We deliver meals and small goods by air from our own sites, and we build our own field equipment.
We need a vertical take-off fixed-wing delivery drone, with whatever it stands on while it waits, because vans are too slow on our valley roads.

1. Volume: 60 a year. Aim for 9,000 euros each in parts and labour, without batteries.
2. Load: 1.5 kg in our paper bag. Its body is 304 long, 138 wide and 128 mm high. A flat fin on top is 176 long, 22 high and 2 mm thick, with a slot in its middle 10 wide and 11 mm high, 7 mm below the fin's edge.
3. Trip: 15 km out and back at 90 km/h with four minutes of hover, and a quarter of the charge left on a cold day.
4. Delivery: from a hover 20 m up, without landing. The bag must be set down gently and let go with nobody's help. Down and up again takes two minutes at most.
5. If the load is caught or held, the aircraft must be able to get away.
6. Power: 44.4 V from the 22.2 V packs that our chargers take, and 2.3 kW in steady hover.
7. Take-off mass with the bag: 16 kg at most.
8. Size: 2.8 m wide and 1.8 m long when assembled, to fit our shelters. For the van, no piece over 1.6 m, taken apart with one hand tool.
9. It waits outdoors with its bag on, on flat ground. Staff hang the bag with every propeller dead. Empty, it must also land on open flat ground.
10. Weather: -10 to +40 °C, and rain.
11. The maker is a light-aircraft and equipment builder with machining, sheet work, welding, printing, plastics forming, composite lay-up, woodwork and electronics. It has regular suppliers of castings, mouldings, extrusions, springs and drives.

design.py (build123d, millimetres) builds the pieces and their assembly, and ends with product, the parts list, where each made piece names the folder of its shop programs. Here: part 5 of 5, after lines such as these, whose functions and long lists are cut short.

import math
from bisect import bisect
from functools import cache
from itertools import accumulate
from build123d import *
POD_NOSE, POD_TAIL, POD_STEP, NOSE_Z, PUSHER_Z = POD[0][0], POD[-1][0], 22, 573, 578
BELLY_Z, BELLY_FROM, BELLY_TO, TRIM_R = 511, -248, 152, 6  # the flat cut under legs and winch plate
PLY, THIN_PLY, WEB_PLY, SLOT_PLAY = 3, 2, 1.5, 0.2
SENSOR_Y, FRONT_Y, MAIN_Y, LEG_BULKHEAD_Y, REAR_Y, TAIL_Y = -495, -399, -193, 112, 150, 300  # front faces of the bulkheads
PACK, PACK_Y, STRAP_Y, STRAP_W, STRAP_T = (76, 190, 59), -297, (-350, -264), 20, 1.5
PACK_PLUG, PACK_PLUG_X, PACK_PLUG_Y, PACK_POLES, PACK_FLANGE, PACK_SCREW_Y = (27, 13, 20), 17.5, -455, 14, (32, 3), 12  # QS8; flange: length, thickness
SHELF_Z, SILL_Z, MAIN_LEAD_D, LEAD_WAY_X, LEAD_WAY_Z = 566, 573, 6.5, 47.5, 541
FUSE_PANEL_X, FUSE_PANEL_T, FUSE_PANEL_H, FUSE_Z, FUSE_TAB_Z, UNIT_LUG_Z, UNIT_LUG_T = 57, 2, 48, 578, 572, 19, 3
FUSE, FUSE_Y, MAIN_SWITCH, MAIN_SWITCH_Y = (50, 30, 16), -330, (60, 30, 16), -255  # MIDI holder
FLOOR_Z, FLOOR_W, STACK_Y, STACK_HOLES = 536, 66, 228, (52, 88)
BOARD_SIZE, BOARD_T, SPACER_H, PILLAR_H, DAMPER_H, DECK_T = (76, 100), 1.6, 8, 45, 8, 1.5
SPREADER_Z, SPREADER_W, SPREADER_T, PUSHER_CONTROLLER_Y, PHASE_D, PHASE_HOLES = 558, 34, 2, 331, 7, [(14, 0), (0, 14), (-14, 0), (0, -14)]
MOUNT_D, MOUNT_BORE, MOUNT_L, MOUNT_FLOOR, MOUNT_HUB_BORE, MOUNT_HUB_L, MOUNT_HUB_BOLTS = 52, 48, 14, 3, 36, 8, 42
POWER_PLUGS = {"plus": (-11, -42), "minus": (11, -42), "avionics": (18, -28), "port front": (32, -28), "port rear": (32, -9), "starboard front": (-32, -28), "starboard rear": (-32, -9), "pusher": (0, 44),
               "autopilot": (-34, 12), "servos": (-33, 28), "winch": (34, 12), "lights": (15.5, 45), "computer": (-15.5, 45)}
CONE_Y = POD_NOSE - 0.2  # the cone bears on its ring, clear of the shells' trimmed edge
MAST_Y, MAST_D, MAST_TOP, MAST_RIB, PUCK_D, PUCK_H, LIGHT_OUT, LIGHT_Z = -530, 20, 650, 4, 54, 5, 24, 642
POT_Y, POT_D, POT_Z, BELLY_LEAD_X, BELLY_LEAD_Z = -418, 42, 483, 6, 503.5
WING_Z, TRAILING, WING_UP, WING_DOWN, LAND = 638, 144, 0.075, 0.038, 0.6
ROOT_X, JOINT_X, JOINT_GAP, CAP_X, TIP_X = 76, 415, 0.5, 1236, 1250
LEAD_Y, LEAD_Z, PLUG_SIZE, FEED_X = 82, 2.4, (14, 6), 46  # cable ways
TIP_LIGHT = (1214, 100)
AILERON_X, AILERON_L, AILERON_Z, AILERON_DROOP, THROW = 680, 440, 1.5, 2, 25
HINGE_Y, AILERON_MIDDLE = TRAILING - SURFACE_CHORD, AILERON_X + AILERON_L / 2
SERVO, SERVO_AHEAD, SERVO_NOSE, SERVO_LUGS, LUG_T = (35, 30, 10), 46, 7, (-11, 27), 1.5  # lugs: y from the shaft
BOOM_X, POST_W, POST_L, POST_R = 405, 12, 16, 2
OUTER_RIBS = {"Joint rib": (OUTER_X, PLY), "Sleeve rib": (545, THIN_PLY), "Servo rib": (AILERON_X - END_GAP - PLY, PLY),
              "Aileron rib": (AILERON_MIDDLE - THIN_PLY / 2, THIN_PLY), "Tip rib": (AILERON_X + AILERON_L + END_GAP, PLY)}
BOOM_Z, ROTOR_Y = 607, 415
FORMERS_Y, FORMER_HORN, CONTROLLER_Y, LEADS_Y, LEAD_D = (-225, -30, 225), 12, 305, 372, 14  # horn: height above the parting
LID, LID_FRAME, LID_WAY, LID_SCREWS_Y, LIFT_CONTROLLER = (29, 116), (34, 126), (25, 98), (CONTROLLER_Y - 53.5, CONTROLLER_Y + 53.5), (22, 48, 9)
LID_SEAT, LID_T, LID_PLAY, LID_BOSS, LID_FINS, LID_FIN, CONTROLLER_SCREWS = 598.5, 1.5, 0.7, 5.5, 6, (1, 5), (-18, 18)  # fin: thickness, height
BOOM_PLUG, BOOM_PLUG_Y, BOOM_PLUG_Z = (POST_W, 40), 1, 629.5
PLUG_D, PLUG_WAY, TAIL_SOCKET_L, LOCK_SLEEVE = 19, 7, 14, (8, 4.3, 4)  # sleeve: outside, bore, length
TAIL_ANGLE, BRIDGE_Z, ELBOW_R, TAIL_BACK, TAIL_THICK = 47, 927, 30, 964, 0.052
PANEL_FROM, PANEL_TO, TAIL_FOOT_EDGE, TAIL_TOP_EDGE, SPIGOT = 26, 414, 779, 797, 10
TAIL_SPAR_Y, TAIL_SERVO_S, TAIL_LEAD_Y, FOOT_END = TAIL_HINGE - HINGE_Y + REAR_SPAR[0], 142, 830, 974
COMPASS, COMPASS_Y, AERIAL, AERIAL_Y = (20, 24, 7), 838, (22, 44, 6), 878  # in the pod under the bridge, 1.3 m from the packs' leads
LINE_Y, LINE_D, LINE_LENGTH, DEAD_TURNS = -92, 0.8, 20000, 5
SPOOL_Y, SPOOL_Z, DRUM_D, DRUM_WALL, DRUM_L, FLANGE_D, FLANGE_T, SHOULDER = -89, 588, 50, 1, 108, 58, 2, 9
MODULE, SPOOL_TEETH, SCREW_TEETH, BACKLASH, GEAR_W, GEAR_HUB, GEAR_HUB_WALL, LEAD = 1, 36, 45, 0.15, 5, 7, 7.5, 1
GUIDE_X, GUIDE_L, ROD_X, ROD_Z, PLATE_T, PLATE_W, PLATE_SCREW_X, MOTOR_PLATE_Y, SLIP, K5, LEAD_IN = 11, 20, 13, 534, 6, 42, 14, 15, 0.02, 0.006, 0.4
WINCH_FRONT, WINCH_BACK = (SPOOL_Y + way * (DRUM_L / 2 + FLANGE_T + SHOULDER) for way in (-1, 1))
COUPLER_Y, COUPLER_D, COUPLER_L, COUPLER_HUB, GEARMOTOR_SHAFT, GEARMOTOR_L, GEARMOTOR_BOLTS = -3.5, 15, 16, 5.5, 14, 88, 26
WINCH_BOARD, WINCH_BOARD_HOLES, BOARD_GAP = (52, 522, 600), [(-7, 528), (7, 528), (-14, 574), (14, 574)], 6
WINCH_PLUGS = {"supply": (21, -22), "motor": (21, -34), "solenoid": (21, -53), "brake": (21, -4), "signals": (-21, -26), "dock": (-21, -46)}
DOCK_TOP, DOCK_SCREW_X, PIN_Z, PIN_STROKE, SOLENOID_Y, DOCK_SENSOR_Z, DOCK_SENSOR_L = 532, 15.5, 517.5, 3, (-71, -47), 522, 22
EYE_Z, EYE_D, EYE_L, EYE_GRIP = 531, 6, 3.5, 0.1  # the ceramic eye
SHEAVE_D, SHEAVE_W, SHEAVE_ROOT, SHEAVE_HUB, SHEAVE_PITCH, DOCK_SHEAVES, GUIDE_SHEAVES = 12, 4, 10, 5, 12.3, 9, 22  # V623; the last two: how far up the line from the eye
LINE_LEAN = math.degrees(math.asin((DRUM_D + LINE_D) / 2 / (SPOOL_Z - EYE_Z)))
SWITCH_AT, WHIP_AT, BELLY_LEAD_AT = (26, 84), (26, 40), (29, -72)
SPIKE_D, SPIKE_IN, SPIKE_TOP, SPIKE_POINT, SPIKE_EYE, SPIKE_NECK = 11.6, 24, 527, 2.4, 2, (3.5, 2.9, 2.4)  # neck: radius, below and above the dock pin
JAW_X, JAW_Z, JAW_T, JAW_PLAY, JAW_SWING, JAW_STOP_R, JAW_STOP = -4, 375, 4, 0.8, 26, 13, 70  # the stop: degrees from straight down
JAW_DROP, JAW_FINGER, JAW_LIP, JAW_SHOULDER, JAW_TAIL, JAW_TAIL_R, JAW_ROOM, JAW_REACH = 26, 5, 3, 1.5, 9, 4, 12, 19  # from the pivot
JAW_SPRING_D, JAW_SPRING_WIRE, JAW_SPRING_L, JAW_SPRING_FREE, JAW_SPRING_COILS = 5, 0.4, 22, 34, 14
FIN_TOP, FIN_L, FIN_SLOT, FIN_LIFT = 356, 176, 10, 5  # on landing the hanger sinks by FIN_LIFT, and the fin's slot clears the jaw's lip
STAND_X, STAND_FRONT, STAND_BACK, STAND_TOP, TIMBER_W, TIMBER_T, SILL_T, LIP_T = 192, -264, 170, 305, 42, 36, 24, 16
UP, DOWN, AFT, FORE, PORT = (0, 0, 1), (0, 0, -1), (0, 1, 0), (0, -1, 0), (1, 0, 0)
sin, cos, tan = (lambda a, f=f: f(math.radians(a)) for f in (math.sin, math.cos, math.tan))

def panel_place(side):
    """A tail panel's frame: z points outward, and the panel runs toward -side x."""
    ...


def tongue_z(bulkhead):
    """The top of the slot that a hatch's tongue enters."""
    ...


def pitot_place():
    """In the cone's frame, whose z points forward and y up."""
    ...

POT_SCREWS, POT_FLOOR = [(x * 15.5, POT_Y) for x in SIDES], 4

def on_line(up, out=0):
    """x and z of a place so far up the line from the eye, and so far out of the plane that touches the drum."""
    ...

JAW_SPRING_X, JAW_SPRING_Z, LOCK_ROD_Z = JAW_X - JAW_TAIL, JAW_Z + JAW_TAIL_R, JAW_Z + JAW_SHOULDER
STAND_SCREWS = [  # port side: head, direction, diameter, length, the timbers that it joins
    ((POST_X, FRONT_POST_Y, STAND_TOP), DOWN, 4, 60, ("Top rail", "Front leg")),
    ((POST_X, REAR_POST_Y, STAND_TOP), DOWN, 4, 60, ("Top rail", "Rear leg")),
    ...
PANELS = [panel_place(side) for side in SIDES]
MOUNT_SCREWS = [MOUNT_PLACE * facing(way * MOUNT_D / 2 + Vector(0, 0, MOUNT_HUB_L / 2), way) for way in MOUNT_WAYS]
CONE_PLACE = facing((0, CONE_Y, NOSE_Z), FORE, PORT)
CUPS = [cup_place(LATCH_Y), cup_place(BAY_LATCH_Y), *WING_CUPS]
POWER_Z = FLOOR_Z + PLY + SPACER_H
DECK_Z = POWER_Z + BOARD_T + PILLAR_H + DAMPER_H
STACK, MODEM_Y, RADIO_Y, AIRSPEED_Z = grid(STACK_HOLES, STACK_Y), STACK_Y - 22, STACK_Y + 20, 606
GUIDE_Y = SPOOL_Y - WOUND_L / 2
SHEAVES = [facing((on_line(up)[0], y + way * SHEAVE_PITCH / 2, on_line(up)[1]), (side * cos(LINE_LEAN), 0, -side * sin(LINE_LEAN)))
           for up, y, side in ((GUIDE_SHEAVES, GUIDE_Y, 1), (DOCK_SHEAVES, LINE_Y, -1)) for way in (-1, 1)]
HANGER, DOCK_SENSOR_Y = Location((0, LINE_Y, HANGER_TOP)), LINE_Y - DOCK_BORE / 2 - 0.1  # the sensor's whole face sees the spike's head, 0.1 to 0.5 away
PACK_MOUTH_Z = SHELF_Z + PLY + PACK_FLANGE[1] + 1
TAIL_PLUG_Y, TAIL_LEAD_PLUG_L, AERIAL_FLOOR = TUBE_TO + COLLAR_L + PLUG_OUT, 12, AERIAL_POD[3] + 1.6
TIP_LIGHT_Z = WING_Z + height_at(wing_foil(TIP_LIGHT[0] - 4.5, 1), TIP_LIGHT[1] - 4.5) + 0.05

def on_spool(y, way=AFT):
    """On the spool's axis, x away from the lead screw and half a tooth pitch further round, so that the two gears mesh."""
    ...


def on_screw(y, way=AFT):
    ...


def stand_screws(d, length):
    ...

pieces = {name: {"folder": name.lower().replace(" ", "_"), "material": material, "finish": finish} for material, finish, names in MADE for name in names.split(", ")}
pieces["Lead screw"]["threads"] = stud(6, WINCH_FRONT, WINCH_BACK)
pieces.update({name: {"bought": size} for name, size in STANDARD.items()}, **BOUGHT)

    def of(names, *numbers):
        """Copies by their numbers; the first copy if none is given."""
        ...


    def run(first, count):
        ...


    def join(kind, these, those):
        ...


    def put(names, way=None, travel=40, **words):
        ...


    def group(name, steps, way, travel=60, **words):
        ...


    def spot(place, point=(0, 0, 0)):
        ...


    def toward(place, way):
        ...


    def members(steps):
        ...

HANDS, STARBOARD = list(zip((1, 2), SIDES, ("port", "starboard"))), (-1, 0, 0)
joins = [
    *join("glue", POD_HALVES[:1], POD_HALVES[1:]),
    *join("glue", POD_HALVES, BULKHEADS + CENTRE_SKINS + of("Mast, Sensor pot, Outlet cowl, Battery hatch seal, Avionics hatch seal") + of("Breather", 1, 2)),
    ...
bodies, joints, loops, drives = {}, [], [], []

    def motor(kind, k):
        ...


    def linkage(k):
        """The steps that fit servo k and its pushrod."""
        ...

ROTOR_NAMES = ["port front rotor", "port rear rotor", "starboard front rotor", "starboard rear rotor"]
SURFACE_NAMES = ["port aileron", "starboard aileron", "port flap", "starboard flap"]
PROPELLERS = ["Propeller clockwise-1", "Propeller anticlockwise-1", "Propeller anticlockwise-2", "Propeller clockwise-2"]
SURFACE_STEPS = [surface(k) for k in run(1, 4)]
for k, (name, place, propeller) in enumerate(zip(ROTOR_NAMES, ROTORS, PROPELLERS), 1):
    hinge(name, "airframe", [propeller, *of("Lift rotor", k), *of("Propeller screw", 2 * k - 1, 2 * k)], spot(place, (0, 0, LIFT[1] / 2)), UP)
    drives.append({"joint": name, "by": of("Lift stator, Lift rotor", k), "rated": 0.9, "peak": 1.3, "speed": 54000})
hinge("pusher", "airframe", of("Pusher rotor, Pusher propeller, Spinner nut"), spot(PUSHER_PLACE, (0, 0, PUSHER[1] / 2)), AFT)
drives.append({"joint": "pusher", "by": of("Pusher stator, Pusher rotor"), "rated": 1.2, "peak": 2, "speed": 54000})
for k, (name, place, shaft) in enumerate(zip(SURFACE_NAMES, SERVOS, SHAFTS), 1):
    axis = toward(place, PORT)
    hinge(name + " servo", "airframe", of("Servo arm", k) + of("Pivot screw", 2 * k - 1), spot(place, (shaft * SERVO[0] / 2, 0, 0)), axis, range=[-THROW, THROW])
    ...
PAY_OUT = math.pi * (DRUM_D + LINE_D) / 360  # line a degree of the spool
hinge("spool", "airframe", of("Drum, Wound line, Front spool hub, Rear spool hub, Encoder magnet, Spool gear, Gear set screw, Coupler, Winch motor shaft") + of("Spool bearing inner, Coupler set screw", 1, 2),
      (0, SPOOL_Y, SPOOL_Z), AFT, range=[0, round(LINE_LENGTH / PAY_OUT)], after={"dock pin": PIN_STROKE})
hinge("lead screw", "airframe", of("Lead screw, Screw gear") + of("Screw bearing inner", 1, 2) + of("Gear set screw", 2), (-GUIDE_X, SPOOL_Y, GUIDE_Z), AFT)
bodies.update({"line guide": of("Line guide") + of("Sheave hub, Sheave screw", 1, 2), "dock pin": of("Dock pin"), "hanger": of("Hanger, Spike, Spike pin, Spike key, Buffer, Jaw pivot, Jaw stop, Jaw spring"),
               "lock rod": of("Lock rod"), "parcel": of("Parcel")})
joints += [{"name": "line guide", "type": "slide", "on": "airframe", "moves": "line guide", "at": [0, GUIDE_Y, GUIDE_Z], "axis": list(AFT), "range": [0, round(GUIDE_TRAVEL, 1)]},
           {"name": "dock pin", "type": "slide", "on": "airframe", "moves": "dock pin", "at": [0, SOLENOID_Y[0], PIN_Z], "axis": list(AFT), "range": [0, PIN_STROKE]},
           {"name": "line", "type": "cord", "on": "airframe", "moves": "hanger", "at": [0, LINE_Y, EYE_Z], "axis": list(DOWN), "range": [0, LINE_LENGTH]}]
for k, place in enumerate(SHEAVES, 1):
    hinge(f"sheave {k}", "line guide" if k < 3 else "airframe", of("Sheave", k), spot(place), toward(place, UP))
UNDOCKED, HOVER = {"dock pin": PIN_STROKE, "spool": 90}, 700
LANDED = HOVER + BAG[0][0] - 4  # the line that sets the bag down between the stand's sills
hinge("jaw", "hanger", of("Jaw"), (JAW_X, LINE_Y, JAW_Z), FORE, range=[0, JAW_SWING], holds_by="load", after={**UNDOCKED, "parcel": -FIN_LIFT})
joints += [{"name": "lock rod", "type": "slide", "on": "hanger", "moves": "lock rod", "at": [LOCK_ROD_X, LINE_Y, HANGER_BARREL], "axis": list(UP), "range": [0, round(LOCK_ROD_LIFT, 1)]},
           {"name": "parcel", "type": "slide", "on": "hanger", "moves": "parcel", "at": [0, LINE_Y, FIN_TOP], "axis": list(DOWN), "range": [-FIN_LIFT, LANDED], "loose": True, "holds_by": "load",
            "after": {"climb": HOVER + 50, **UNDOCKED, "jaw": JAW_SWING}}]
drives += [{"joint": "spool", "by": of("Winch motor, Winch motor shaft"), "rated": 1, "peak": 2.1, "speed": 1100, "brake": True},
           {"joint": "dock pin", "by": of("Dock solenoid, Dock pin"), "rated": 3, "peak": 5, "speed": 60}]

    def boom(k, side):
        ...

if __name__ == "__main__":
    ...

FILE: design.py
    def outer_wing(k, side, hand):
        skins, out = of(f"Wing skin upper {hand}, Wing skin lower {hand}"), (side, 0, 0)
        frame, web, spar = of(", ".join(OUTER_RIBS), k), of("Aileron web", k), of("Outer spar", k)
        bushes = of("Hinge bush", *run(3 * k - 2, 3))
        joins.extend(join("glue", frame, skins) + join("glue", frame[:1], spar + of("Spar sleeve", k)) + join("glue", frame[1:2], of("Tip spar", k)) + join("glue", web, skins + frame[2:] + of("Servo frame, Hinge lug", k))
                     + [[*pair, "press"] for pair in zip((frame[2], *of("Hinge lug", k), frame[4]), bushes)]
                     + join("glue", skins, of(f"Tip cap {hand}")) + join("glue", skins[:1], skins[1:]) + join("glue", of("Servo frame", k), frame[2:3])
                     + join("glue", of("Latch cup", 2 + k), skins[1:]) + join("glue", of("Wing plug", k), frame[:1])
                     + join("glue", of("Main joiner", k), of("Spar sleeve", k)) + join("glue", of("Rear joiner", k), spar)
                     + join("glue", of("Front post, Rear post, Latch tongue, Rib spacer, Boom socket", k) + of("Post pin", 2 * k - 1, 2 * k), of("Post rib, End rib", k))
                     + join("glue", of("Wing socket", k), of("End rib", k)))
        return [*group(f"{hand} wing", [
            put(frame[:1]), put(spar + of("Spar sleeve, Wing plug", k), out, 20), put(frame[1:3], out, 620), put(of("Tip spar", k), out, 150), put(frame[3:4], out, 240), put(web, AFT), put(bushes[:1], out, 10), put(of("Servo frame", k), DOWN),
            *group(f"{hand} aileron", SURFACE_STEPS[k - 1], out, 20), *group(f"{hand} tip rib", [put(frame[4:]), put(bushes[2:], (-side, 0, 0), 10)], out, 20),
            put(skins[1:], DOWN), put(of("Latch cup", 2 + k), DOWN), put(skins[:1], UP), put(of(f"Tip cap {hand}"), out), *linkage(k), put(of("Main joiner, Rear joiner", k), (-side, 0, 0), 260)], out, 270), put(of("Latch screw", 2 + k), DOWN)]

    def tail_panel(k, side, hand):
        skins, spar, web, ends = of(f"Tail skin outer {hand}, Tail skin inner {hand}"), of("Tail spar", k), of("Flap web", k), of("Tail foot", k) + of("Tail bridge")
        down, out, inner = (toward(PANELS[k - 1], way) for way in ((side, 0, 0), UP, DOWN))
        joins.extend(join("glue", ends + of("Tail rib", k), skins + web) + join("glue", skins[:1], skins[1:]) + join("glue", web, skins)
                     + join("glue", of("Servo frame", 2 + k), web + of("Tail rib", k)) + join("glue", ends[:1], spar + of("Tail screw sleeve", k)))
        return [put(spar, down), put(of("Tail rib", k), down, 160), put(web, AFT), put(of("Servo frame", 2 + k), inner), *group(f"{hand} flap", SURFACE_STEPS[k + 1], down, 20),
                put(ends[:1], down), put(of("Tail screw sleeve", k), down, 10), put(skins[:1], out), put(skins[1:], inner), *linkage(2 + k)]

    def hatch(name, k, bulkhead, lift):
        pivot, out = {"at": [0, bulkhead + PLY * (lift > 0), tongue_z(bulkhead) - 0.1], "axis": [lift, 0, 0], "angle": 12}, toward(CUPS[k - 1], UP)
        return [put(of(f"{name} seal"), UP), *group(name, [put(of(name)), put(of(f"{name} keel"), DOWN), put(of("Latch cup", k), out)], None, turn=pivot, path=[[0, 24 * lift, 5], [0, 0, 70]]), put(of("Latch screw", k), out)]

    STAND = [
        put(of("Front sill")), put(of("Stand post port"), PORT), put(of("Stand post starboard"), STARBOARD), put(of("Side sill", 1, 2), AFT), put(of("Back sill"), AFT), put(of("Stand post rear", 1, 2), AFT),
        put(of("Stand rail port, Stand rail starboard"), UP), put(of("Back beam"), AFT), put(of("Back lip"), UP), put(of("Side lip"), PORT), put(of("Side lip", 2), STARBOARD),
        *(put([f"{name}-{k}"], toward(place, UP), size[1] + 5) for name, size in (("Stand screw", (4, 60)), ("Beam screw", (4, 70)), ("Sill screw", (4, 80)), ("Back lip screw", (3, 50)), ("Side lip screw", (3, 35)))
          for k, place in enumerate(stand_screws(*size), 1))]
    POD_STEPS = [
        put(of("Front leg plate")), put(of("Main bulkhead"), UP), put(of("Battery rail", 1, 2) + of("Fuse panel"), FORE), put(of("Front bulkhead"), FORE), put(of("Battery tray"), UP, 170), put(of("Tray screw", *run(1, 4)), UP),
        put(of("Main fuse, Main switch"), STARBOARD), put(of("Fuse panel screw", *run(1, 4)), STARBOARD),
        *group("pack sockets", [put(of("Plug shelf")), put(of("Pack socket", 1, 2), UP), put(of("Pack socket screw", *run(1, 4)), UP), put(of("Pack socket nut", *run(1, 4)), DOWN)], FORE),
        *group("air data", [put(of("Sensor bulkhead")), put(of("Airspeed sensor"), AFT)], FORE),
        put(of("Side web", 1, 2), AFT), put(of("Rear bulkhead"), AFT), put(of("Leg bulkhead"), DOWN), put(of("Rear leg plate"), DOWN), put(of("Bay floor"), AFT), put(of("Tail bulkhead"), AFT), put(of("Heat spreader"), AFT),
        put(of("Pusher controller"), UP), *group("firewall", [put(of("Firewall")), put(of("Firewall grommet", 1, 2, 3), FORE), put(of("Mount hub"), AFT), put(of("Mount hub screw", *run(1, 4)), FORE)], AFT),
        put(of("Front latch block, Rear latch block"), UP), *(put(of("Insert M4", k), toward(CUPS[k - 1], UP)) for k in (1, 2)),
        put(of("Board spacer", *run(1, 4)), UP), put(of("Spacer screw", *run(1, 4)), DOWN), put(of("Power board"), path=[[0, 0, 4], [100, 0, 0]]), put(of("Tray pillar", *run(1, 4)), UP), put(of("Tray damper", *run(1, 4)), UP),
        *group("avionics", [put(of("Avionics tray")), put(of("Autopilot, Companion computer"), UP), put(of("Modem, Radio receiver"), DOWN)], None, path=[[0, 0, 10], [100, 0, 0]]),
        put(of("Avionics tray screw", *run(1, 4)), UP, 12), put(of("Pod starboard"), STARBOARD, 90),
        *group("nose", [put(of("Nose cone")), put(of("Pitot tube"), toward(CONE_PLACE * pitot_place(), UP)), put(of("Nose ring"), AFT), put(of("Cone screw", 1, 2), AFT)], PORT),
        put(of("Pod port"), PORT, 90), *group("pusher", [put(of("Pusher mount")), put(of("Mount grommet", 1, 2, 3), FORE), put(motor("Pusher", 1), AFT), put(of("Pusher screw", *run(1, 4)), FORE)], AFT),
        *(put(of("Pusher mount screw", k), toward(place, UP), 12) for k, place in enumerate(MOUNT_SCREWS, 1)),
        put(of("Mast"), UP), put(of("Satellite receiver"), UP), put(of("Nose light"), AFT, 8), put(of("Sensor pot"), DOWN), put(of("Rangefinder"), DOWN), put(of("Rangefinder screw", 1, 2), DOWN),
        put(of("Outlet cowl"), DOWN), put(of("Breather", 1, 2), UP), put(of("Leg", 1, 2), DOWN), put(of("Leg screw", *run(1, 4)), DOWN)]
    # The wing's leads are laid, with their sockets on, before its upper skin; their inner ends lie coiled over the feed holes, and are drawn down once the wing is in the pod
    CENTRE_STEPS = [
        put(of("Centre skin lower")), put(of("Centre rib") + of("Root rib, Middle rib", 1, 2), UP),
        *(step for k, side, hand in HANDS for step in group(f"{hand} boom seat", [
            put(of("Post rib", k)), put(of("Latch tongue, Rib spacer, Boom socket", k), (side, 0, 0)), put(of("End rib", k), (side, 0, 0)), put(of("Wing socket", k), (side, 0, 0))], UP)),
        put(of("Front stiffener, Rear stiffener"), UP), put(of("Main spar, Rear spar"), PORT, 850), put(of("Centre skin upper"), UP)]

    def sheaves(*pair):
        out = toward(SHEAVES[pair[0] - 1], UP)
        return [*(put(of("Sheave, Sheave hub", k), out, 12) for k in pair), put(of("Sheave screw", *pair), out, 16)]

    def bearings(kind):
        """Each is pressed on its shaft by the inner ring."""
        return [put(of(f"{kind} bearing outer, {kind} bearing inner", k), way) for k, way in ((1, FORE), (2, AFT))]

    WINCH_STEPS = [
        put(of("Front bearing plate")), put(of("Guide rod"), AFT),
        *group("level wind", [put(of("Line guide")), *sheaves(1, 2), put(of("Lead screw"), AFT), *bearings("Screw")], AFT, 140),
        *group("spool", [put(of("Drum")), put(of("Front spool hub"), FORE), put(of("Rear spool hub"), AFT), *bearings("Spool"), put(of("Encoder magnet"), FORE), put(of("Wound line"), in_place="wound")], AFT),
        put(of("Rear bearing plate"), AFT), put(of("Spool gear"), AFT), put(of("Screw gear"), AFT), put(of("Coupler"), AFT),
        *group("winch motor", [put(of("Motor plate")), put(of("Winch motor, Winch motor shaft"), AFT), put(of("Winch motor screw", *run(1, 4)), FORE)], AFT),
        put(of("Gear set screw") + of("Coupler set screw", 1, 2), toward(on_spool(0), PORT), 12), put(of("Gear set screw", 2), toward(on_screw(0), PORT), 12),
        *(step for k, side, _ in HANDS for step in (put(of("Winch cheek", k), (side, 0, 0)), put(of("Cheek screw", *run(6 * k - 5, 6)), (side, 0, 0)))),
        put(of("Winch board spacer", *run(1, 4)), FORE), put(of("Winch board"), FORE), put(of("Winch board screw", *run(1, 4)), FORE),
        *group("belly", [put(of("Winch plate")), put(of("Dock"), UP), put(of("Dock collar"), DOWN), put(of("Dock screw"), DOWN), put(of("Line eye"), UP), put(of("Dock sensor"), FORE), put(of("Dock sensor nut"), FORE),
                         *group("dock sheaves", [put(of("Sheave block")), *sheaves(3, 4)], UP), put(of("Sheave block screw", 1, 2), DOWN),
                         put(of("Dock solenoid, Dock pin"), AFT), put(of("Solenoid screw", 1, 2), DOWN), put(of("Arming switch, Radio aerial, Belly grommet"), DOWN), put(of("Switch nut, Aerial nut"), UP)], DOWN),
        put(of("Bearing plate screw", *run(1, 6)), DOWN), *group("housing", [put(of("Winch housing")), put(of("Line keeper"), STARBOARD, 20)], UP, 130), put(of("Housing screw", *run(1, 4)), DOWN)]
    TAIL_STEPS = [
        put(of("Tail bridge")), *group("aerial", [put(of("Aerial pod")), put(of("Insert M4", 3, 4) + of("Modem aerial, Compass"), UP)], DOWN), put(of("Knob plate"), UP), put(of("Aerial pod screw", 1, 2), UP),
        *(step for hand in HANDS for step in tail_panel(*hand))]
    HANGER_STEPS = [put(of("Hanger")), put(of("Buffer"), UP), *group("spike", [put(of("Spike")), put(of("Spike key"), PORT)], UP), put(of("Spike pin"), AFT, 50),
                    put(of("Lock rod"), DOWN, 170), put(of("Jaw spring"), DOWN, 70), put(of("Parcel"), DOWN),
                    put(of("Jaw"), PORT, 50, aside={name: [0, 0, FIN_LIFT] for name in of("Parcel, Lock rod")}), put(of("Jaw pivot, Jaw stop"), AFT)]
    AIRCRAFT = [
        *POD_STEPS, *group("centre wing", CENTRE_STEPS, PORT, 560),
        *(put(of(f"Root blend {half} {hand}"), (0.8 * side, 0, 0.6 * way)) for _, side, hand in HANDS for half, way in (("upper", 1), ("lower", -1))),
        put(of("Front post, Rear post", 1, 2), UP), *(put(of("Post pin", 2 * k - 1, 2 * k), (side, 0, 0)) for k, side, _ in HANDS),
        *group("winch", WINCH_STEPS, DOWN, 130), put(of("Winch plate screw", *run(1, 4)), DOWN),
        *(step for k, side, _ in HANDS for step in boom(k, side)),
        put(of("Tail lead plug", 1, 2), AFT), *group("tail", TAIL_STEPS, AFT, 70), *(put(of("Tail screw", k), toward(PANELS[k - 1], (side, 0, 0))) for k, side, _ in HANDS),
        *(step for hand in HANDS for step in outer_wing(*hand)), put(of("Tip light"), UP),
        put(of("Battery pad"), UP, 170), put(of("Battery pack"), UP, 170), put(of("Battery pack", 2), UP, 120), put(of("Battery strap", 1, 2), in_place="wound"), put(of("Pack plug", 1, 2), UP, 90),
        *hatch("Battery hatch", 1, SENSOR_Y, 1), *hatch("Avionics hatch", 2, TAIL_Y, -1),
        put(PROPELLERS, UP), put(of("Propeller screw", *run(1, 8)), UP), put(of("Pusher propeller"), AFT), put(of("Spinner nut"), AFT),
        *group("hanger", HANGER_STEPS, DOWN, aside={"Dock pin-1": [0, PIN_STROKE, 0]})]
    moving = {name for parts in bodies.values() for name in parts}
    bodies = {"stand": members(STAND), "airframe": [name for name in members(AIRCRAFT) if name not in moving], **bodies}
    for k, _, hand in HANDS:  # the stand is glued wherever it is screwed
        names = {"Front leg": f"Stand post {hand}-1", "Rear leg": f"Stand post rear-{k}", "Top rail": f"Stand rail {hand}-1", "Side lip": f"Side lip-{k}", "Side sill": f"Side sill-{k}"}
        pairs = [[*(names.get(name, name + "-1") for name in pair), "glue"] for *_, through in STAND_SCREWS for pair in zip(through, through[1:])]
        joins += [pair for n, pair in enumerate(pairs) if pair not in joins + pairs[:n]]
    # The aircraft only rests on the stand, and its rotors lift it off into free flight
    joints.insert(0, {"name": "climb", "type": "slide", "on": "stand", "moves": "airframe", "at": [0, 0, STAND_TOP], "axis": list(UP), "range": [0, 1200], "loose": True, "holds_by": "load"})

    def cable(d, finish, *corners):
        """A lead in the airframe, bent round its corners at a little over three diameters."""
        points = [Vector(p) for p in corners]
        ways = [(b - a).normalized() for a, b in zip(points, points[1:])]
        backs = [3.15 * d * tan(u.get_angle(v) / 2) for u, v in zip(ways, ways[1:])]
        bends = [end for p, u, v, back in zip(points[1:], ways, ways[1:], backs) for end in ((p - u * back, u), (p + v * back, v))]
        return {"d": d, "finish": finish, "through": [["airframe", [round(c, 2) for c in p], [round(c, 4) for c in way]] for p, way in [(points[0], ways[0]), *bends, (points[-1], ways[-1])]]}

    def servo_lead(step, *corners):
        """Minus, plus and signal, side by side."""
        return [cable(1.3, finish, *(Vector(p) + k * Vector(step) for p in corners)) for k, finish in ((-1, DARK), (0, RED), (1, LEAD_GREY))]

    def on_side(side, *corners):
        return [(side * x, y, z) for x, y, z in corners]

    def from_board(plug, z, shift=0):
        x, y = POWER_PLUGS[plug]
        return [(x + shift, STACK_Y + y, POWER_Z + BOARD_T + 1), (x + shift, STACK_Y + y, z)]

    def to_winch(plug, x):
        u, z = WINCH_PLUGS[plug][0], SPOOL_Z + WINCH_PLUGS[plug][1]
        return [(x, -150, z), (x, -183, z), (u, -183, z), (u, WINCH_FRONT - PLATE_T - BOARD_GAP - BOARD_T - 1, z)]

    def from_autopilot(x, z):
        """z: above the tray."""
        return [(x, STACK_Y - 48, TRAY_TOP + z), (x, STACK_Y - 58, TRAY_TOP + z)]

    def to_boom(side, y, lane):
        """From the autopilot through the centre wing, to a boom's socket at y."""
        return on_side(side, *from_autopilot(lane - 34, 11), (lane, 140, 618), (lane, y, 618), (lane, y, 642), (BOOM_SOCKET_X, y, 642))

    def from_boom_plug(x, way, z):
        return BOOM_X + x, BOOM_PLUG_Y + way * BOOM_PLUG[1] / 2, z

    def down_boom(side, way):
        """From a boom's plug to the socket at the tail; beside the controller's opening it is taped to the spine's flange."""
        run = [(6, 100, 602), (6, 231, 603), (13, 248, 605), (13, 362, 605), (2, 390, 602), (2, 440, 602), (2, 450, BOOM_Z - 2), (1.5, 470, BOOM_Z), (1.5, TAIL_PLUG_Y - TAIL_SOCKET_L, BOOM_Z)]
        return on_side(side, from_boom_plug(2 * way, 1, 600.5), *((BOOM_X + way * x, y, z) for x, y, z in run))

    def up_tail(side):
        """From the plug in a tail's foot to the hole under the bridge."""
        panel, y = panel_place(side), TAIL_LEAD_Y + 6
        return [*(spot(panel, (-side * s, at, 0)) for s, at in ((0, TAIL_LEAD_FROM), (0, y), (PANEL_TO + 4, y))), *on_side(side, (106.6, y, BRIDGE_Z), (2, COMPASS_Y, BRIDGE_Z))]

    def main_lead(finish, *corners):
        return cable(MAIN_LEAD_D, finish, *corners)

    def from_socket(x):
        return [(x, PACK_PLUG_Y, PACK_MOUTH_Z - PACK_PLUG[2]), (x, PACK_PLUG_Y, 526)]

    def to_terminal(pole):
        x, y = POWER_PLUGS[pole]
        return [(x, 140, TERMINAL_Z), (x, STACK_Y + y - 6, TERMINAL_Z)]

    def line_point(body, up, y, way):
        x, z = on_line(up)
        return [body, [round(x, 2), round(y, 2), round(z, 2)], [round(v, 4) for v in way]]

    RED, DARK, LEAD_GREY, HOSE, BRAID = "#c0281e rubber", "black rubber", "#55585c rubber", "#d8dcd8 rubber", "#e8e4d0 fabric"
    BOOM_SOCKET_X, TAIL_LEAD_FROM, CONTROLLER_FRONT = BOOM_X - BOOM_PLUG[0] / 2, TAIL_PLUG_Y + TAIL_LEAD_PLUG_L, PUSHER_CONTROLLER_Y - 27
    TRAY_TOP, TERMINAL_Z, XT60_TURN, PACK_FRONT, UNIT_X = DECK_Z + DECK_T, POWER_Z + BOARD_T + 12, 597, PACK_Y - PACK[1] / 2, FUSE_PANEL_X - FUSE[2] / 2
    INNER_POLE, OUTER_POLE = (PACK_PLUG_X + way * PACK_POLES / 2 for way in (-1, 1))
    FUSE_ENDS, SWITCH_ENDS = ([y + way * size[0] / 2 for way in (-1, 1)] for y, size in ((FUSE_Y, FUSE), (MAIN_SWITCH_Y, MAIN_SWITCH)))
    MOTOR_END, CONTROLLER_HALF, CONTROLLER_TOP = MOTOR_PLATE_Y + PLATE_T + GEARMOTOR_L, LIFT_CONTROLLER[1] / 2, SPREADER_Z + SPREADER_T + 12.5
    CONTROLLER_Z, WRAP, DOWN_LINE = LID_SEAT + LIFT_CONTROLLER[2] / 2 + 1, (SHEAVE_ROOT + LINE_D) / 2 + 0.05, (-sin(LINE_LEAN), 0, -cos(LINE_LEAN))
    # Apart from the pack, phase, computer and servo wires, a lead of two or more cores is drawn as one cable
    # The rangefinder's lead is taped along the belly, and has a plug over the winch plate
    # The leads of the servos, the pusher, the lift controllers and the tail's feet have 80 of slack, and the winch's 150, to be plugged outside; they are drawn taut
    cables = [
        {"d": LINE_D, "finish": BRAID, "through": [["airframe", [0, LINE_Y, EYE_Z], list(DOWN)], ["hanger", [0, LINE_Y, SPIKE_TOP], list(DOWN)]]},
        {"d": LINE_D, "finish": BRAID, "through": [
            *(line_point("line guide", up, GUIDE_Y + SHEAVE_PITCH / 2 - WRAP, DOWN_LINE) for up in ((SPOOL_Z - EYE_Z) * cos(LINE_LEAN), GUIDE_SHEAVES)),
            line_point("line guide", GUIDE_SHEAVES - WRAP, GUIDE_Y + SHEAVE_PITCH / 2, AFT), line_point("airframe", DOCK_SHEAVES + WRAP, LINE_Y - SHEAVE_PITCH / 2, AFT),
            line_point("airframe", DOCK_SHEAVES, LINE_Y - SHEAVE_PITCH / 2 + WRAP, DOWN_LINE), line_point("airframe", 0, LINE_Y, DOWN_LINE)]},
        *(main_lead(finish, (x, PACK_FRONT, 582), (x, -413, 582), (x, -413, 624), (x, PACK_PLUG_Y, 624), (x, PACK_PLUG_Y, PACK_MOUTH_Z + PACK_PLUG[2])) for x, finish in ((INNER_POLE, DARK), (OUTER_POLE, RED))),
        *(main_lead(finish, (-x, PACK_FRONT, 624), (-x, PACK_PLUG_Y, 624), (-x, PACK_PLUG_Y, PACK_MOUTH_Z + PACK_PLUG[2])) for x, finish in ((INNER_POLE, RED), (OUTER_POLE, DARK))),
        main_lead(RED, *from_socket(OUTER_POLE), *from_socket(-OUTER_POLE)[::-1]),
        main_lead(DARK, *from_socket(INNER_POLE), (LEAD_WAY_X + 3.5, -418, LEAD_WAY_Z), (LEAD_WAY_X + 3.5, -380, LEAD_WAY_Z), (49, -230, 549), (47, -165, 582), (47, 92, 582), *to_terminal("minus")),
        main_lead(RED, *from_socket(-INNER_POLE), (LEAD_WAY_X - 3.5, -411, LEAD_WAY_Z), (LEAD_WAY_X - 3.5, -386, LEAD_WAY_Z), (UNIT_X, -367, 570), (UNIT_X, FUSE_ENDS[0], 570)),
        main_lead(RED, (UNIT_X, FUSE_ENDS[1], 570), (UNIT_X, SWITCH_ENDS[0], 570)),
        main_lead(RED, (UNIT_X, SWITCH_ENDS[1], FUSE_Z), (47, -205, FUSE_Z), (47, -170, 589.5), (47, 75, 589.5), (0, 118, 566), *to_terminal("plus")[1:]),
        cable(3, RED, (UNIT_X, FUSE_ENDS[1], 588), (UNIT_X, -297, 588), (46, -285, 603), (46, -170, 603), (45, -120, 596), (45, 70, 596), (20, 140, 582), *from_board("avionics", 580)[::-1]),
        cable(2, LEAD_GREY, (UNIT_X - 3, SWITCH_ENDS[1], 590), (46, -214, 590), (49, -190, 598), (52, -120, 594.5), (52, 90, 594.5), (20, 140, 600), *from_autopilot(6, 2)[::-1]),
        cable(2.5, RED, (UNIT_X, SWITCH_ENDS[1], 566), (UNIT_X, -205, 568), (UNIT_X, -185, 580), (52.5, -160, 574), (52.5, 40, 574), (SWITCH_AT[0] + 2, SWITCH_AT[1], 555), (SWITCH_AT[0] + 2, SWITCH_AT[1], BELLY_Z + 18)),
        cable(2.5, RED, (SWITCH_AT[0] - 2, SWITCH_AT[1], BELLY_Z + 18), (SWITCH_AT[0] - 2, SWITCH_AT[1], 548), (43, 140, 558), (43, RADIO_Y, 560), (43, RADIO_Y, DECK_Z - 3), (11, RADIO_Y, DECK_Z - 3)),
        cable(6, DARK, *from_board("pusher", XT60_TURN), (0, CONTROLLER_FRONT + 7, XT60_TURN), (0, CONTROLLER_FRONT + 7, CONTROLLER_TOP)),
        cable(2, LEAD_GREY, (21, 226, TRAY_TOP + 3), (40, 226, TRAY_TOP + 3), (36, 286, 595), (10, 298, 569), (10, CONTROLLER_FRONT, 569)),
        *(cable(4.4, DARK, (x / 2, 356 - 1.7 * z, CONTROLLER_TOP), (x, 370, PUSHER_Z + z), (x, POD_TAIL + MOUNT_L + 6.5, PUSHER_Z + z)) for x, z in PHASE_HOLES[:3]),
        cable(3, LEAD_GREY, *from_board("autopilot", 560), (-46, 238, 580), (-44, 226, TRAY_TOP + 7), (-21, 226, TRAY_TOP + 7)),
        cable(3, RED, *from_board("servos", 575), (-48, 244, 590), (-44, 218, TRAY_TOP + 11), (-21, 218, TRAY_TOP + 11)),
        *(cable(1.6, finish, *from_board("computer", 572, x), (x - 15.5, 290, 578), (x - 15.5, 290, TRAY_TOP + 6), (x - 15.5, STACK_Y + 49, TRAY_TOP + 6)) for x, finish in ((-1, RED), (1, DARK))),
        cable(2, LEAD_GREY, (0, STACK_Y + 4, TRAY_TOP + 7), (0, STACK_Y + 7, TRAY_TOP + 7)),
        cable(2, LEAD_GREY, (16, 226, DECK_Z - 4), (27, 226, DECK_Z - 4), (41, 238, DECK_Z - 4), (41, 244, TRAY_TOP + 8), (21, 244, TRAY_TOP + 8)),
        cable(1.6, LEAD_GREY, (-11, 236, DECK_Z - 3), (-39, 236, DECK_Z - 3), (-39, 229, TRAY_TOP + 3), (-21, 229, TRAY_TOP + 3)),
        cable(2, DARK, (*WHIP_AT, BELLY_Z + 8), (*WHIP_AT, 558), (24, 110, 572), (4, 170, 586), (4, RADIO_Y - 8, 586), (4, RADIO_Y - 8, DECK_Z - 6)),
        cable(3, RED, *from_board("winch", 575), (47, 215, 575), (47, 150, 566), (47, -120, 566), *to_winch("supply", 47)),
        cable(3, DARK, (14, MOTOR_END - 25, SPOOL_Z - 2), (30, MOTOR_END - 25, SPOOL_Z - 8), (42, MOTOR_END - 45, 554), *to_winch("motor", 42)),
        cable(2, DARK, (14, MOTOR_END - 8, SPOOL_Z), (24, MOTOR_END - 8, SPOOL_Z), (24, 60, SPOOL_Z), (40, 30, 584), *to_winch("brake", 40)),
        cable(2, DARK, (6, -56, 519), (27, -56, 519), (27, -125, 530), (28, -150, 535), (40, -168, 535), *to_winch("solenoid", 40)[1:]),
        cable(2, DARK, (0, DOCK_SENSOR_Y - DOCK_SENSOR_L, DOCK_SENSOR_Z), (0, -130, DOCK_SENSOR_Z), (0, -148, 519), (0, -178, 519), (-8, -183, 542), *to_winch("dock", 0)[2:]),
        cable(2.5, LEAD_GREY, *from_autopilot(-6, 2), (-44, 120, 570), *to_winch("signals", -44)),
        cable(2.5, LEAD_GREY, *from_autopilot(-9, 2), (-47, 130, 588), (-46, -410, 588), (-41, -466, 600), (-27, SENSOR_Y + PLY + 4.5, AIRSPEED_Z), (-11, SENSOR_Y + PLY + 4.5, AIRSPEED_Z)),
        cable(2.5, DARK, *from_autopilot(9, 2), (47, 130, 572), (47, 60, 547), (44, -68, 547), (*BELLY_LEAD_AT, 541), (*BELLY_LEAD_AT, 496), (27, -86, 496), (26, -108, 507.5), (24, -165, 507.5), (BELLY_LEAD_X, -192, 507.5),
              (BELLY_LEAD_X, -205, BELLY_LEAD_Z), (BELLY_LEAD_X, POT_Y + 3, BELLY_LEAD_Z), (BELLY_LEAD_X, POT_Y - 3, POT_Z + POT_FLOOR + 14)),
        cable(2.2, LEAD_GREY, *from_autopilot(-15, 2), (-47, 138, 580), (-46, -410, 580), (-40, -470, 584), (-15, -493, 584), (5, -511, 584), (5, MAST_Y + 8, 584), (5, MAST_Y + 1.5, 606), (5, MAST_Y - 1, 620),
              (4, MAST_Y - 1, MAST_TOP)),
        cable(1.4, RED, *from_board("lights", 574, -1), (-44, 250, 574), (-46, 138, 584), (-46, -410, 584), (-40, -470, 588), (-15, -493, 588), (5, -511, 588), (5, MAST_Y + 10, 588), (5, MAST_Y + 3.4, 606),
              (4.6, MAST_Y + 0.4, 620), (0, MAST_Y, 632), (0, MAST_Y, LIGHT_Z), (0, MAST_Y + LIGHT_OUT - 4, LIGHT_Z)),
        *(cable(3, HOSE, (x / 4, CONE_Y + 1, NOSE_Z), (x, -520, SILL_Z + 4), (x, SENSOR_Y + PLY + 5, SILL_Z + 4), (x, SENSOR_Y + PLY + 5, AIRSPEED_Z - 9)) for x in (-4, 4)),
        cable(1.4, RED, *from_board("lights", 578, 1), (20, 256, 578), (46, 245, 580), (52, 215, 606), (50, 140, 612), (50, LEAD_Y + 2, 612), (50, LEAD_Y + 2, WING_Z + LEAD_Z), (JOINT_X - 9.8, LEAD_Y + 2, WING_Z + LEAD_Z)),
        cable(1.4, RED, (JOINT_X + 12.2, LEAD_Y + 3, 640), (560, LEAD_Y + 3, 639.4), (670, 88.6, 639.4), (730, 88.6, 639.4), (880, 84, 639.4), (1140, 84, 639.4), (TIP_LIGHT[0] - 2.5, TIP_LIGHT[1], TIP_LIGHT_Z - 3)),
        cable(2, DARK, (-16, 210, DECK_Z - 4), (-24, 210, DECK_Z - 4), (-38, 204, DECK_Z - 2), (-40, 190, 610), (-47, 148, 614), *to_boom(-1, 3, 54)[2:]),
        cable(2, DARK, *down_boom(-1, 1)),
        cable(2, DARK, *up_tail(-1), (-2, COMPASS_Y, AERIAL_FLOOR + 16), (-2, AERIAL_Y - 16, AERIAL_FLOOR + 16), (-2, AERIAL_Y - 16, AERIAL_FLOOR + AERIAL[2])),
        cable(2, LEAD_GREY, *to_boom(1, 3, 54)),
        cable(2, LEAD_GREY, *down_boom(1, 1)),
        cable(2, LEAD_GREY, *up_tail(1), (2, COMPASS_Y, AERIAL_FLOOR + COMPASS[2]))]
    for k, side, hand in HANDS:
        for end, way, lane, y in (("front", -1, 41, -6), ("rear", 1, 48, 13)):
            cables += [cable(6, DARK, *from_board(f"{hand} {end}", XT60_TURN), *on_side(side, (lane, 175 + 15 * way, XT60_TURN), (lane, 110, 604), (lane, y, 604), (lane, y, 644.5), (BOOM_SOCKET_X, y, 644.5))),
                       cable(6, DARK, *on_side(side, from_boom_plug(0, way, 606), (BOOM_X, way * 200, 606), (BOOM_X, way * 258, 609), (BOOM_X, way * (CONTROLLER_Y - CONTROLLER_HALF), CONTROLLER_Z))),
                       cable(2, LEAD_GREY, *to_boom(side, 3 + 16 * way - (way > 0), 51 + way)),
                       cable(2, LEAD_GREY, *on_side(side, from_boom_plug(3, way, 610), (BOOM_X + 6, way * 55, 609), (BOOM_X + 6, way * 258, 609), (BOOM_X + 6, way * (CONTROLLER_Y - CONTROLLER_HALF), CONTROLLER_Z))),
                       *(cable(3.6, DARK, *on_side(side, *((BOOM_X + x, way * y, z) for y, z in ((CONTROLLER_Y + CONTROLLER_HALF, CONTROLLER_Z), (LEADS_Y - 13, 609), (LEADS_Y + 3, 632), (ROTOR_Y - 27, 632))))) for x in (-3.6, 0, 3.6))]
        cables += [*servo_lead((0.9 * side, 0.9, 0.9), *on_side(side, *from_autopilot(12, 7), (44, 140, 614), (44, LEAD_Y - 1, 614), (44, LEAD_Y - 1, WING_Z + LEAD_Z), (JOINT_X - 9.8, LEAD_Y - 1, WING_Z + LEAD_Z))),
                   *servo_lead((0, 0, 1.3), *on_side(side, (JOINT_X + 12.2, LEAD_Y - 1, 640), (560, LEAD_Y, 639.4), (660, 86.5, 638.8), (692, 86.5, 638.8), (692, HINGE_Y - SERVO_AHEAD + SERVO[1] - SERVO_NOSE, 638.8))),
                   *servo_lead((0.9 * side, 0.9, 0.9), *to_boom(side, 6, 38)),
                   *servo_lead((0, 0, 1.3), *down_boom(side, -1)),
                   *servo_lead((0.9 * side, 0.9, 0.9), *(spot(PANELS[k - 1], (-side * s, y, 0)) for s, y in ((-2, TAIL_LEAD_FROM), (-2, 893), (TAIL_SERVO_S - SERVO[0] / 2, 893))))]

    spin = lambda turns: {name: 360 * turns * way for name, way in zip(ROTOR_NAMES, (-1, 1, 1, -1))}
    steer = lambda *angles: {name + " servo": angle for name, angle in zip(SURFACE_NAMES, angles)}
    product = {
        "name": "Lift-plus-cruise delivery drone", "yearly": 60, "balances": True,
        "pieces": pieces, "bodies": bodies, "joins": joins, "joints": joints, "loops": loops, "drives": drives,
        "couples": [{"follows": "lead screw", "drive": "spool", "ratio": -SPOOL_TEETH / SCREW_TEETH, "between": of("Screw gear, Spool gear")},
                    {"follows": "line guide", "drive": "lead screw", "ratio": -LEAD / 360, "between": of("Line guide, Lead screw")},
                    {"follows": "line", "drive": "spool", "ratio": PAY_OUT, "drum": "Drum-1"}],
        "stops": [{"joint": "jaw", "at": angle, "between": of("Jaw, Jaw stop")} for angle in (0, JAW_SWING)],
        "followers": [{"joint": "lock rod", "between": of("Lock rod, Jaw"), "toward": -1}],
        "springs": [{"copy": "Jaw spring-1", "from": ["jaw", [JAW_SPRING_X, LINE_Y, JAW_SPRING_Z]], "to": ["hanger", [JAW_SPRING_X, LINE_Y, JAW_SPRING_Z + JAW_SPRING_L]]}],
        "carries": [{"on": of("Jaw"), "newtons": 15}],
        "tools": [{"on": "Jaw-1", "at": [0, LINE_Y, JAW_Z - JAW_DROP], "payload_kg": 1.5}],

        # Rails: two packs, each on its own 180 A plug, in series: 44.4 V. Drives: through the 150 A fuse and the 200 A main switch, on 8 AWG, to the power board's five XT60 outlets;
        #   Avionics: from the 10 A fuse, ahead of both, on a lead of their own to four regulators, each behind its own fuse:
        #   5 V 2 A (autopilot, receiver, sensors), 5 V 3 A (computer, modem, and the autopilot's second inlet), 7.4 V 4 A (servos), 12 V 3.5 A (winch, lights).
        #   Each of their outlets has a plug of its own: autopilot JST PH 4-pole, computer JST XH, servos JST VH, winch XT30, lights JST PH 2-pole.
        # Lift motors, 27 A: a 40 A controller each, on a 14 AWG pair through the boom's plug, and three 12 AWG phases. Pusher, 41 A: a 60 A controller on a 12 AWG pair. Their signals come from the autopilot.
        # Servos: the autopilot's 7.4 V outputs, by 22 AWG leads through the wing, boom and tail plugs.
        # Winch board, with a serial lead to the autopilot: motor on an H bridge, 6 A; brake and dock solenoid on a MOSFET each, 0.35 A; the encoder, and the dock sensor that zeroes its count.
        #   A shunt in the motor's lead, read both ways at 0.4 V/A about 2.5 V, tells load, touchdown and snag: a sinking parcel drives the motor, and shows as -0.5 A.
        #   The motor stops when that load falls off, and the sponge strip keeps the turns tight.
        # Satellite receiver, airspeed sensor, rangefinder, radio receiver, computer, the main switch's current sensor: a lead each to the autopilot; modem: USB from the computer, coax to the tail.
        # Compass, in the tail's pod and far from the drive current: 5 V and a CAN pair from the autopilot, through the port boom and tail plugs.
        # Arming switch and the receiver's cut-off relay lie in series in the main switch's enable loop: either one, opened, takes the supply off all five motor controllers.
        #   Servos and winch stay on, so that the parcel is loaded with the propellers dead.
        "cables": cables,
        "order": [*STAND, *group("aircraft", AIRCRAFT, UP, 450)],
        "show": [{"move": {**spin(2), **steer(THROW, -THROW, THROW, THROW)}, "seconds": 0.8},
                 {"move": {**spin(7), **steer(-THROW, THROW, -THROW, -THROW), "climb": HOVER, "pusher": 1080}, "seconds": 1.4},
                 {"move": {**spin(9), **steer(0, 0, 0, 0), "dock pin": PIN_STROKE, "pusher": 1800}, "seconds": 0.5},
                 {"move": {**spin(15), "spool": LANDED / PAY_OUT}, "seconds": 1.9},
                 {"move": {**spin(16), "spool": (LANDED + FIN_LIFT) / PAY_OUT, "parcel": -FIN_LIFT}, "seconds": 0.2},
                 {"move": {**spin(17), "jaw": JAW_SWING}, "seconds": 0.3},
                 {"move": {**spin(23), "spool": UNDOCKED["spool"], "parcel": LANDED - UNDOCKED["spool"] * PAY_OUT}, "seconds": 1.8},
                 {"move": {**spin(24), "spool": 0, "parcel": LANDED, "jaw": 0}, "seconds": 0.3},
                 {"move": {**spin(25), "dock pin": 0}, "seconds": 0.2}],
        "spec": {"grams": 14400, "size": [2 * TIP_X, None, None], "volts": 44.4, "watts": 2300,
                 "work": [{"drive": "spool", "by": "motor", "out": "line", "travel": LINE_LENGTH, "newtons": 16, "rated": 1000}]},
    }
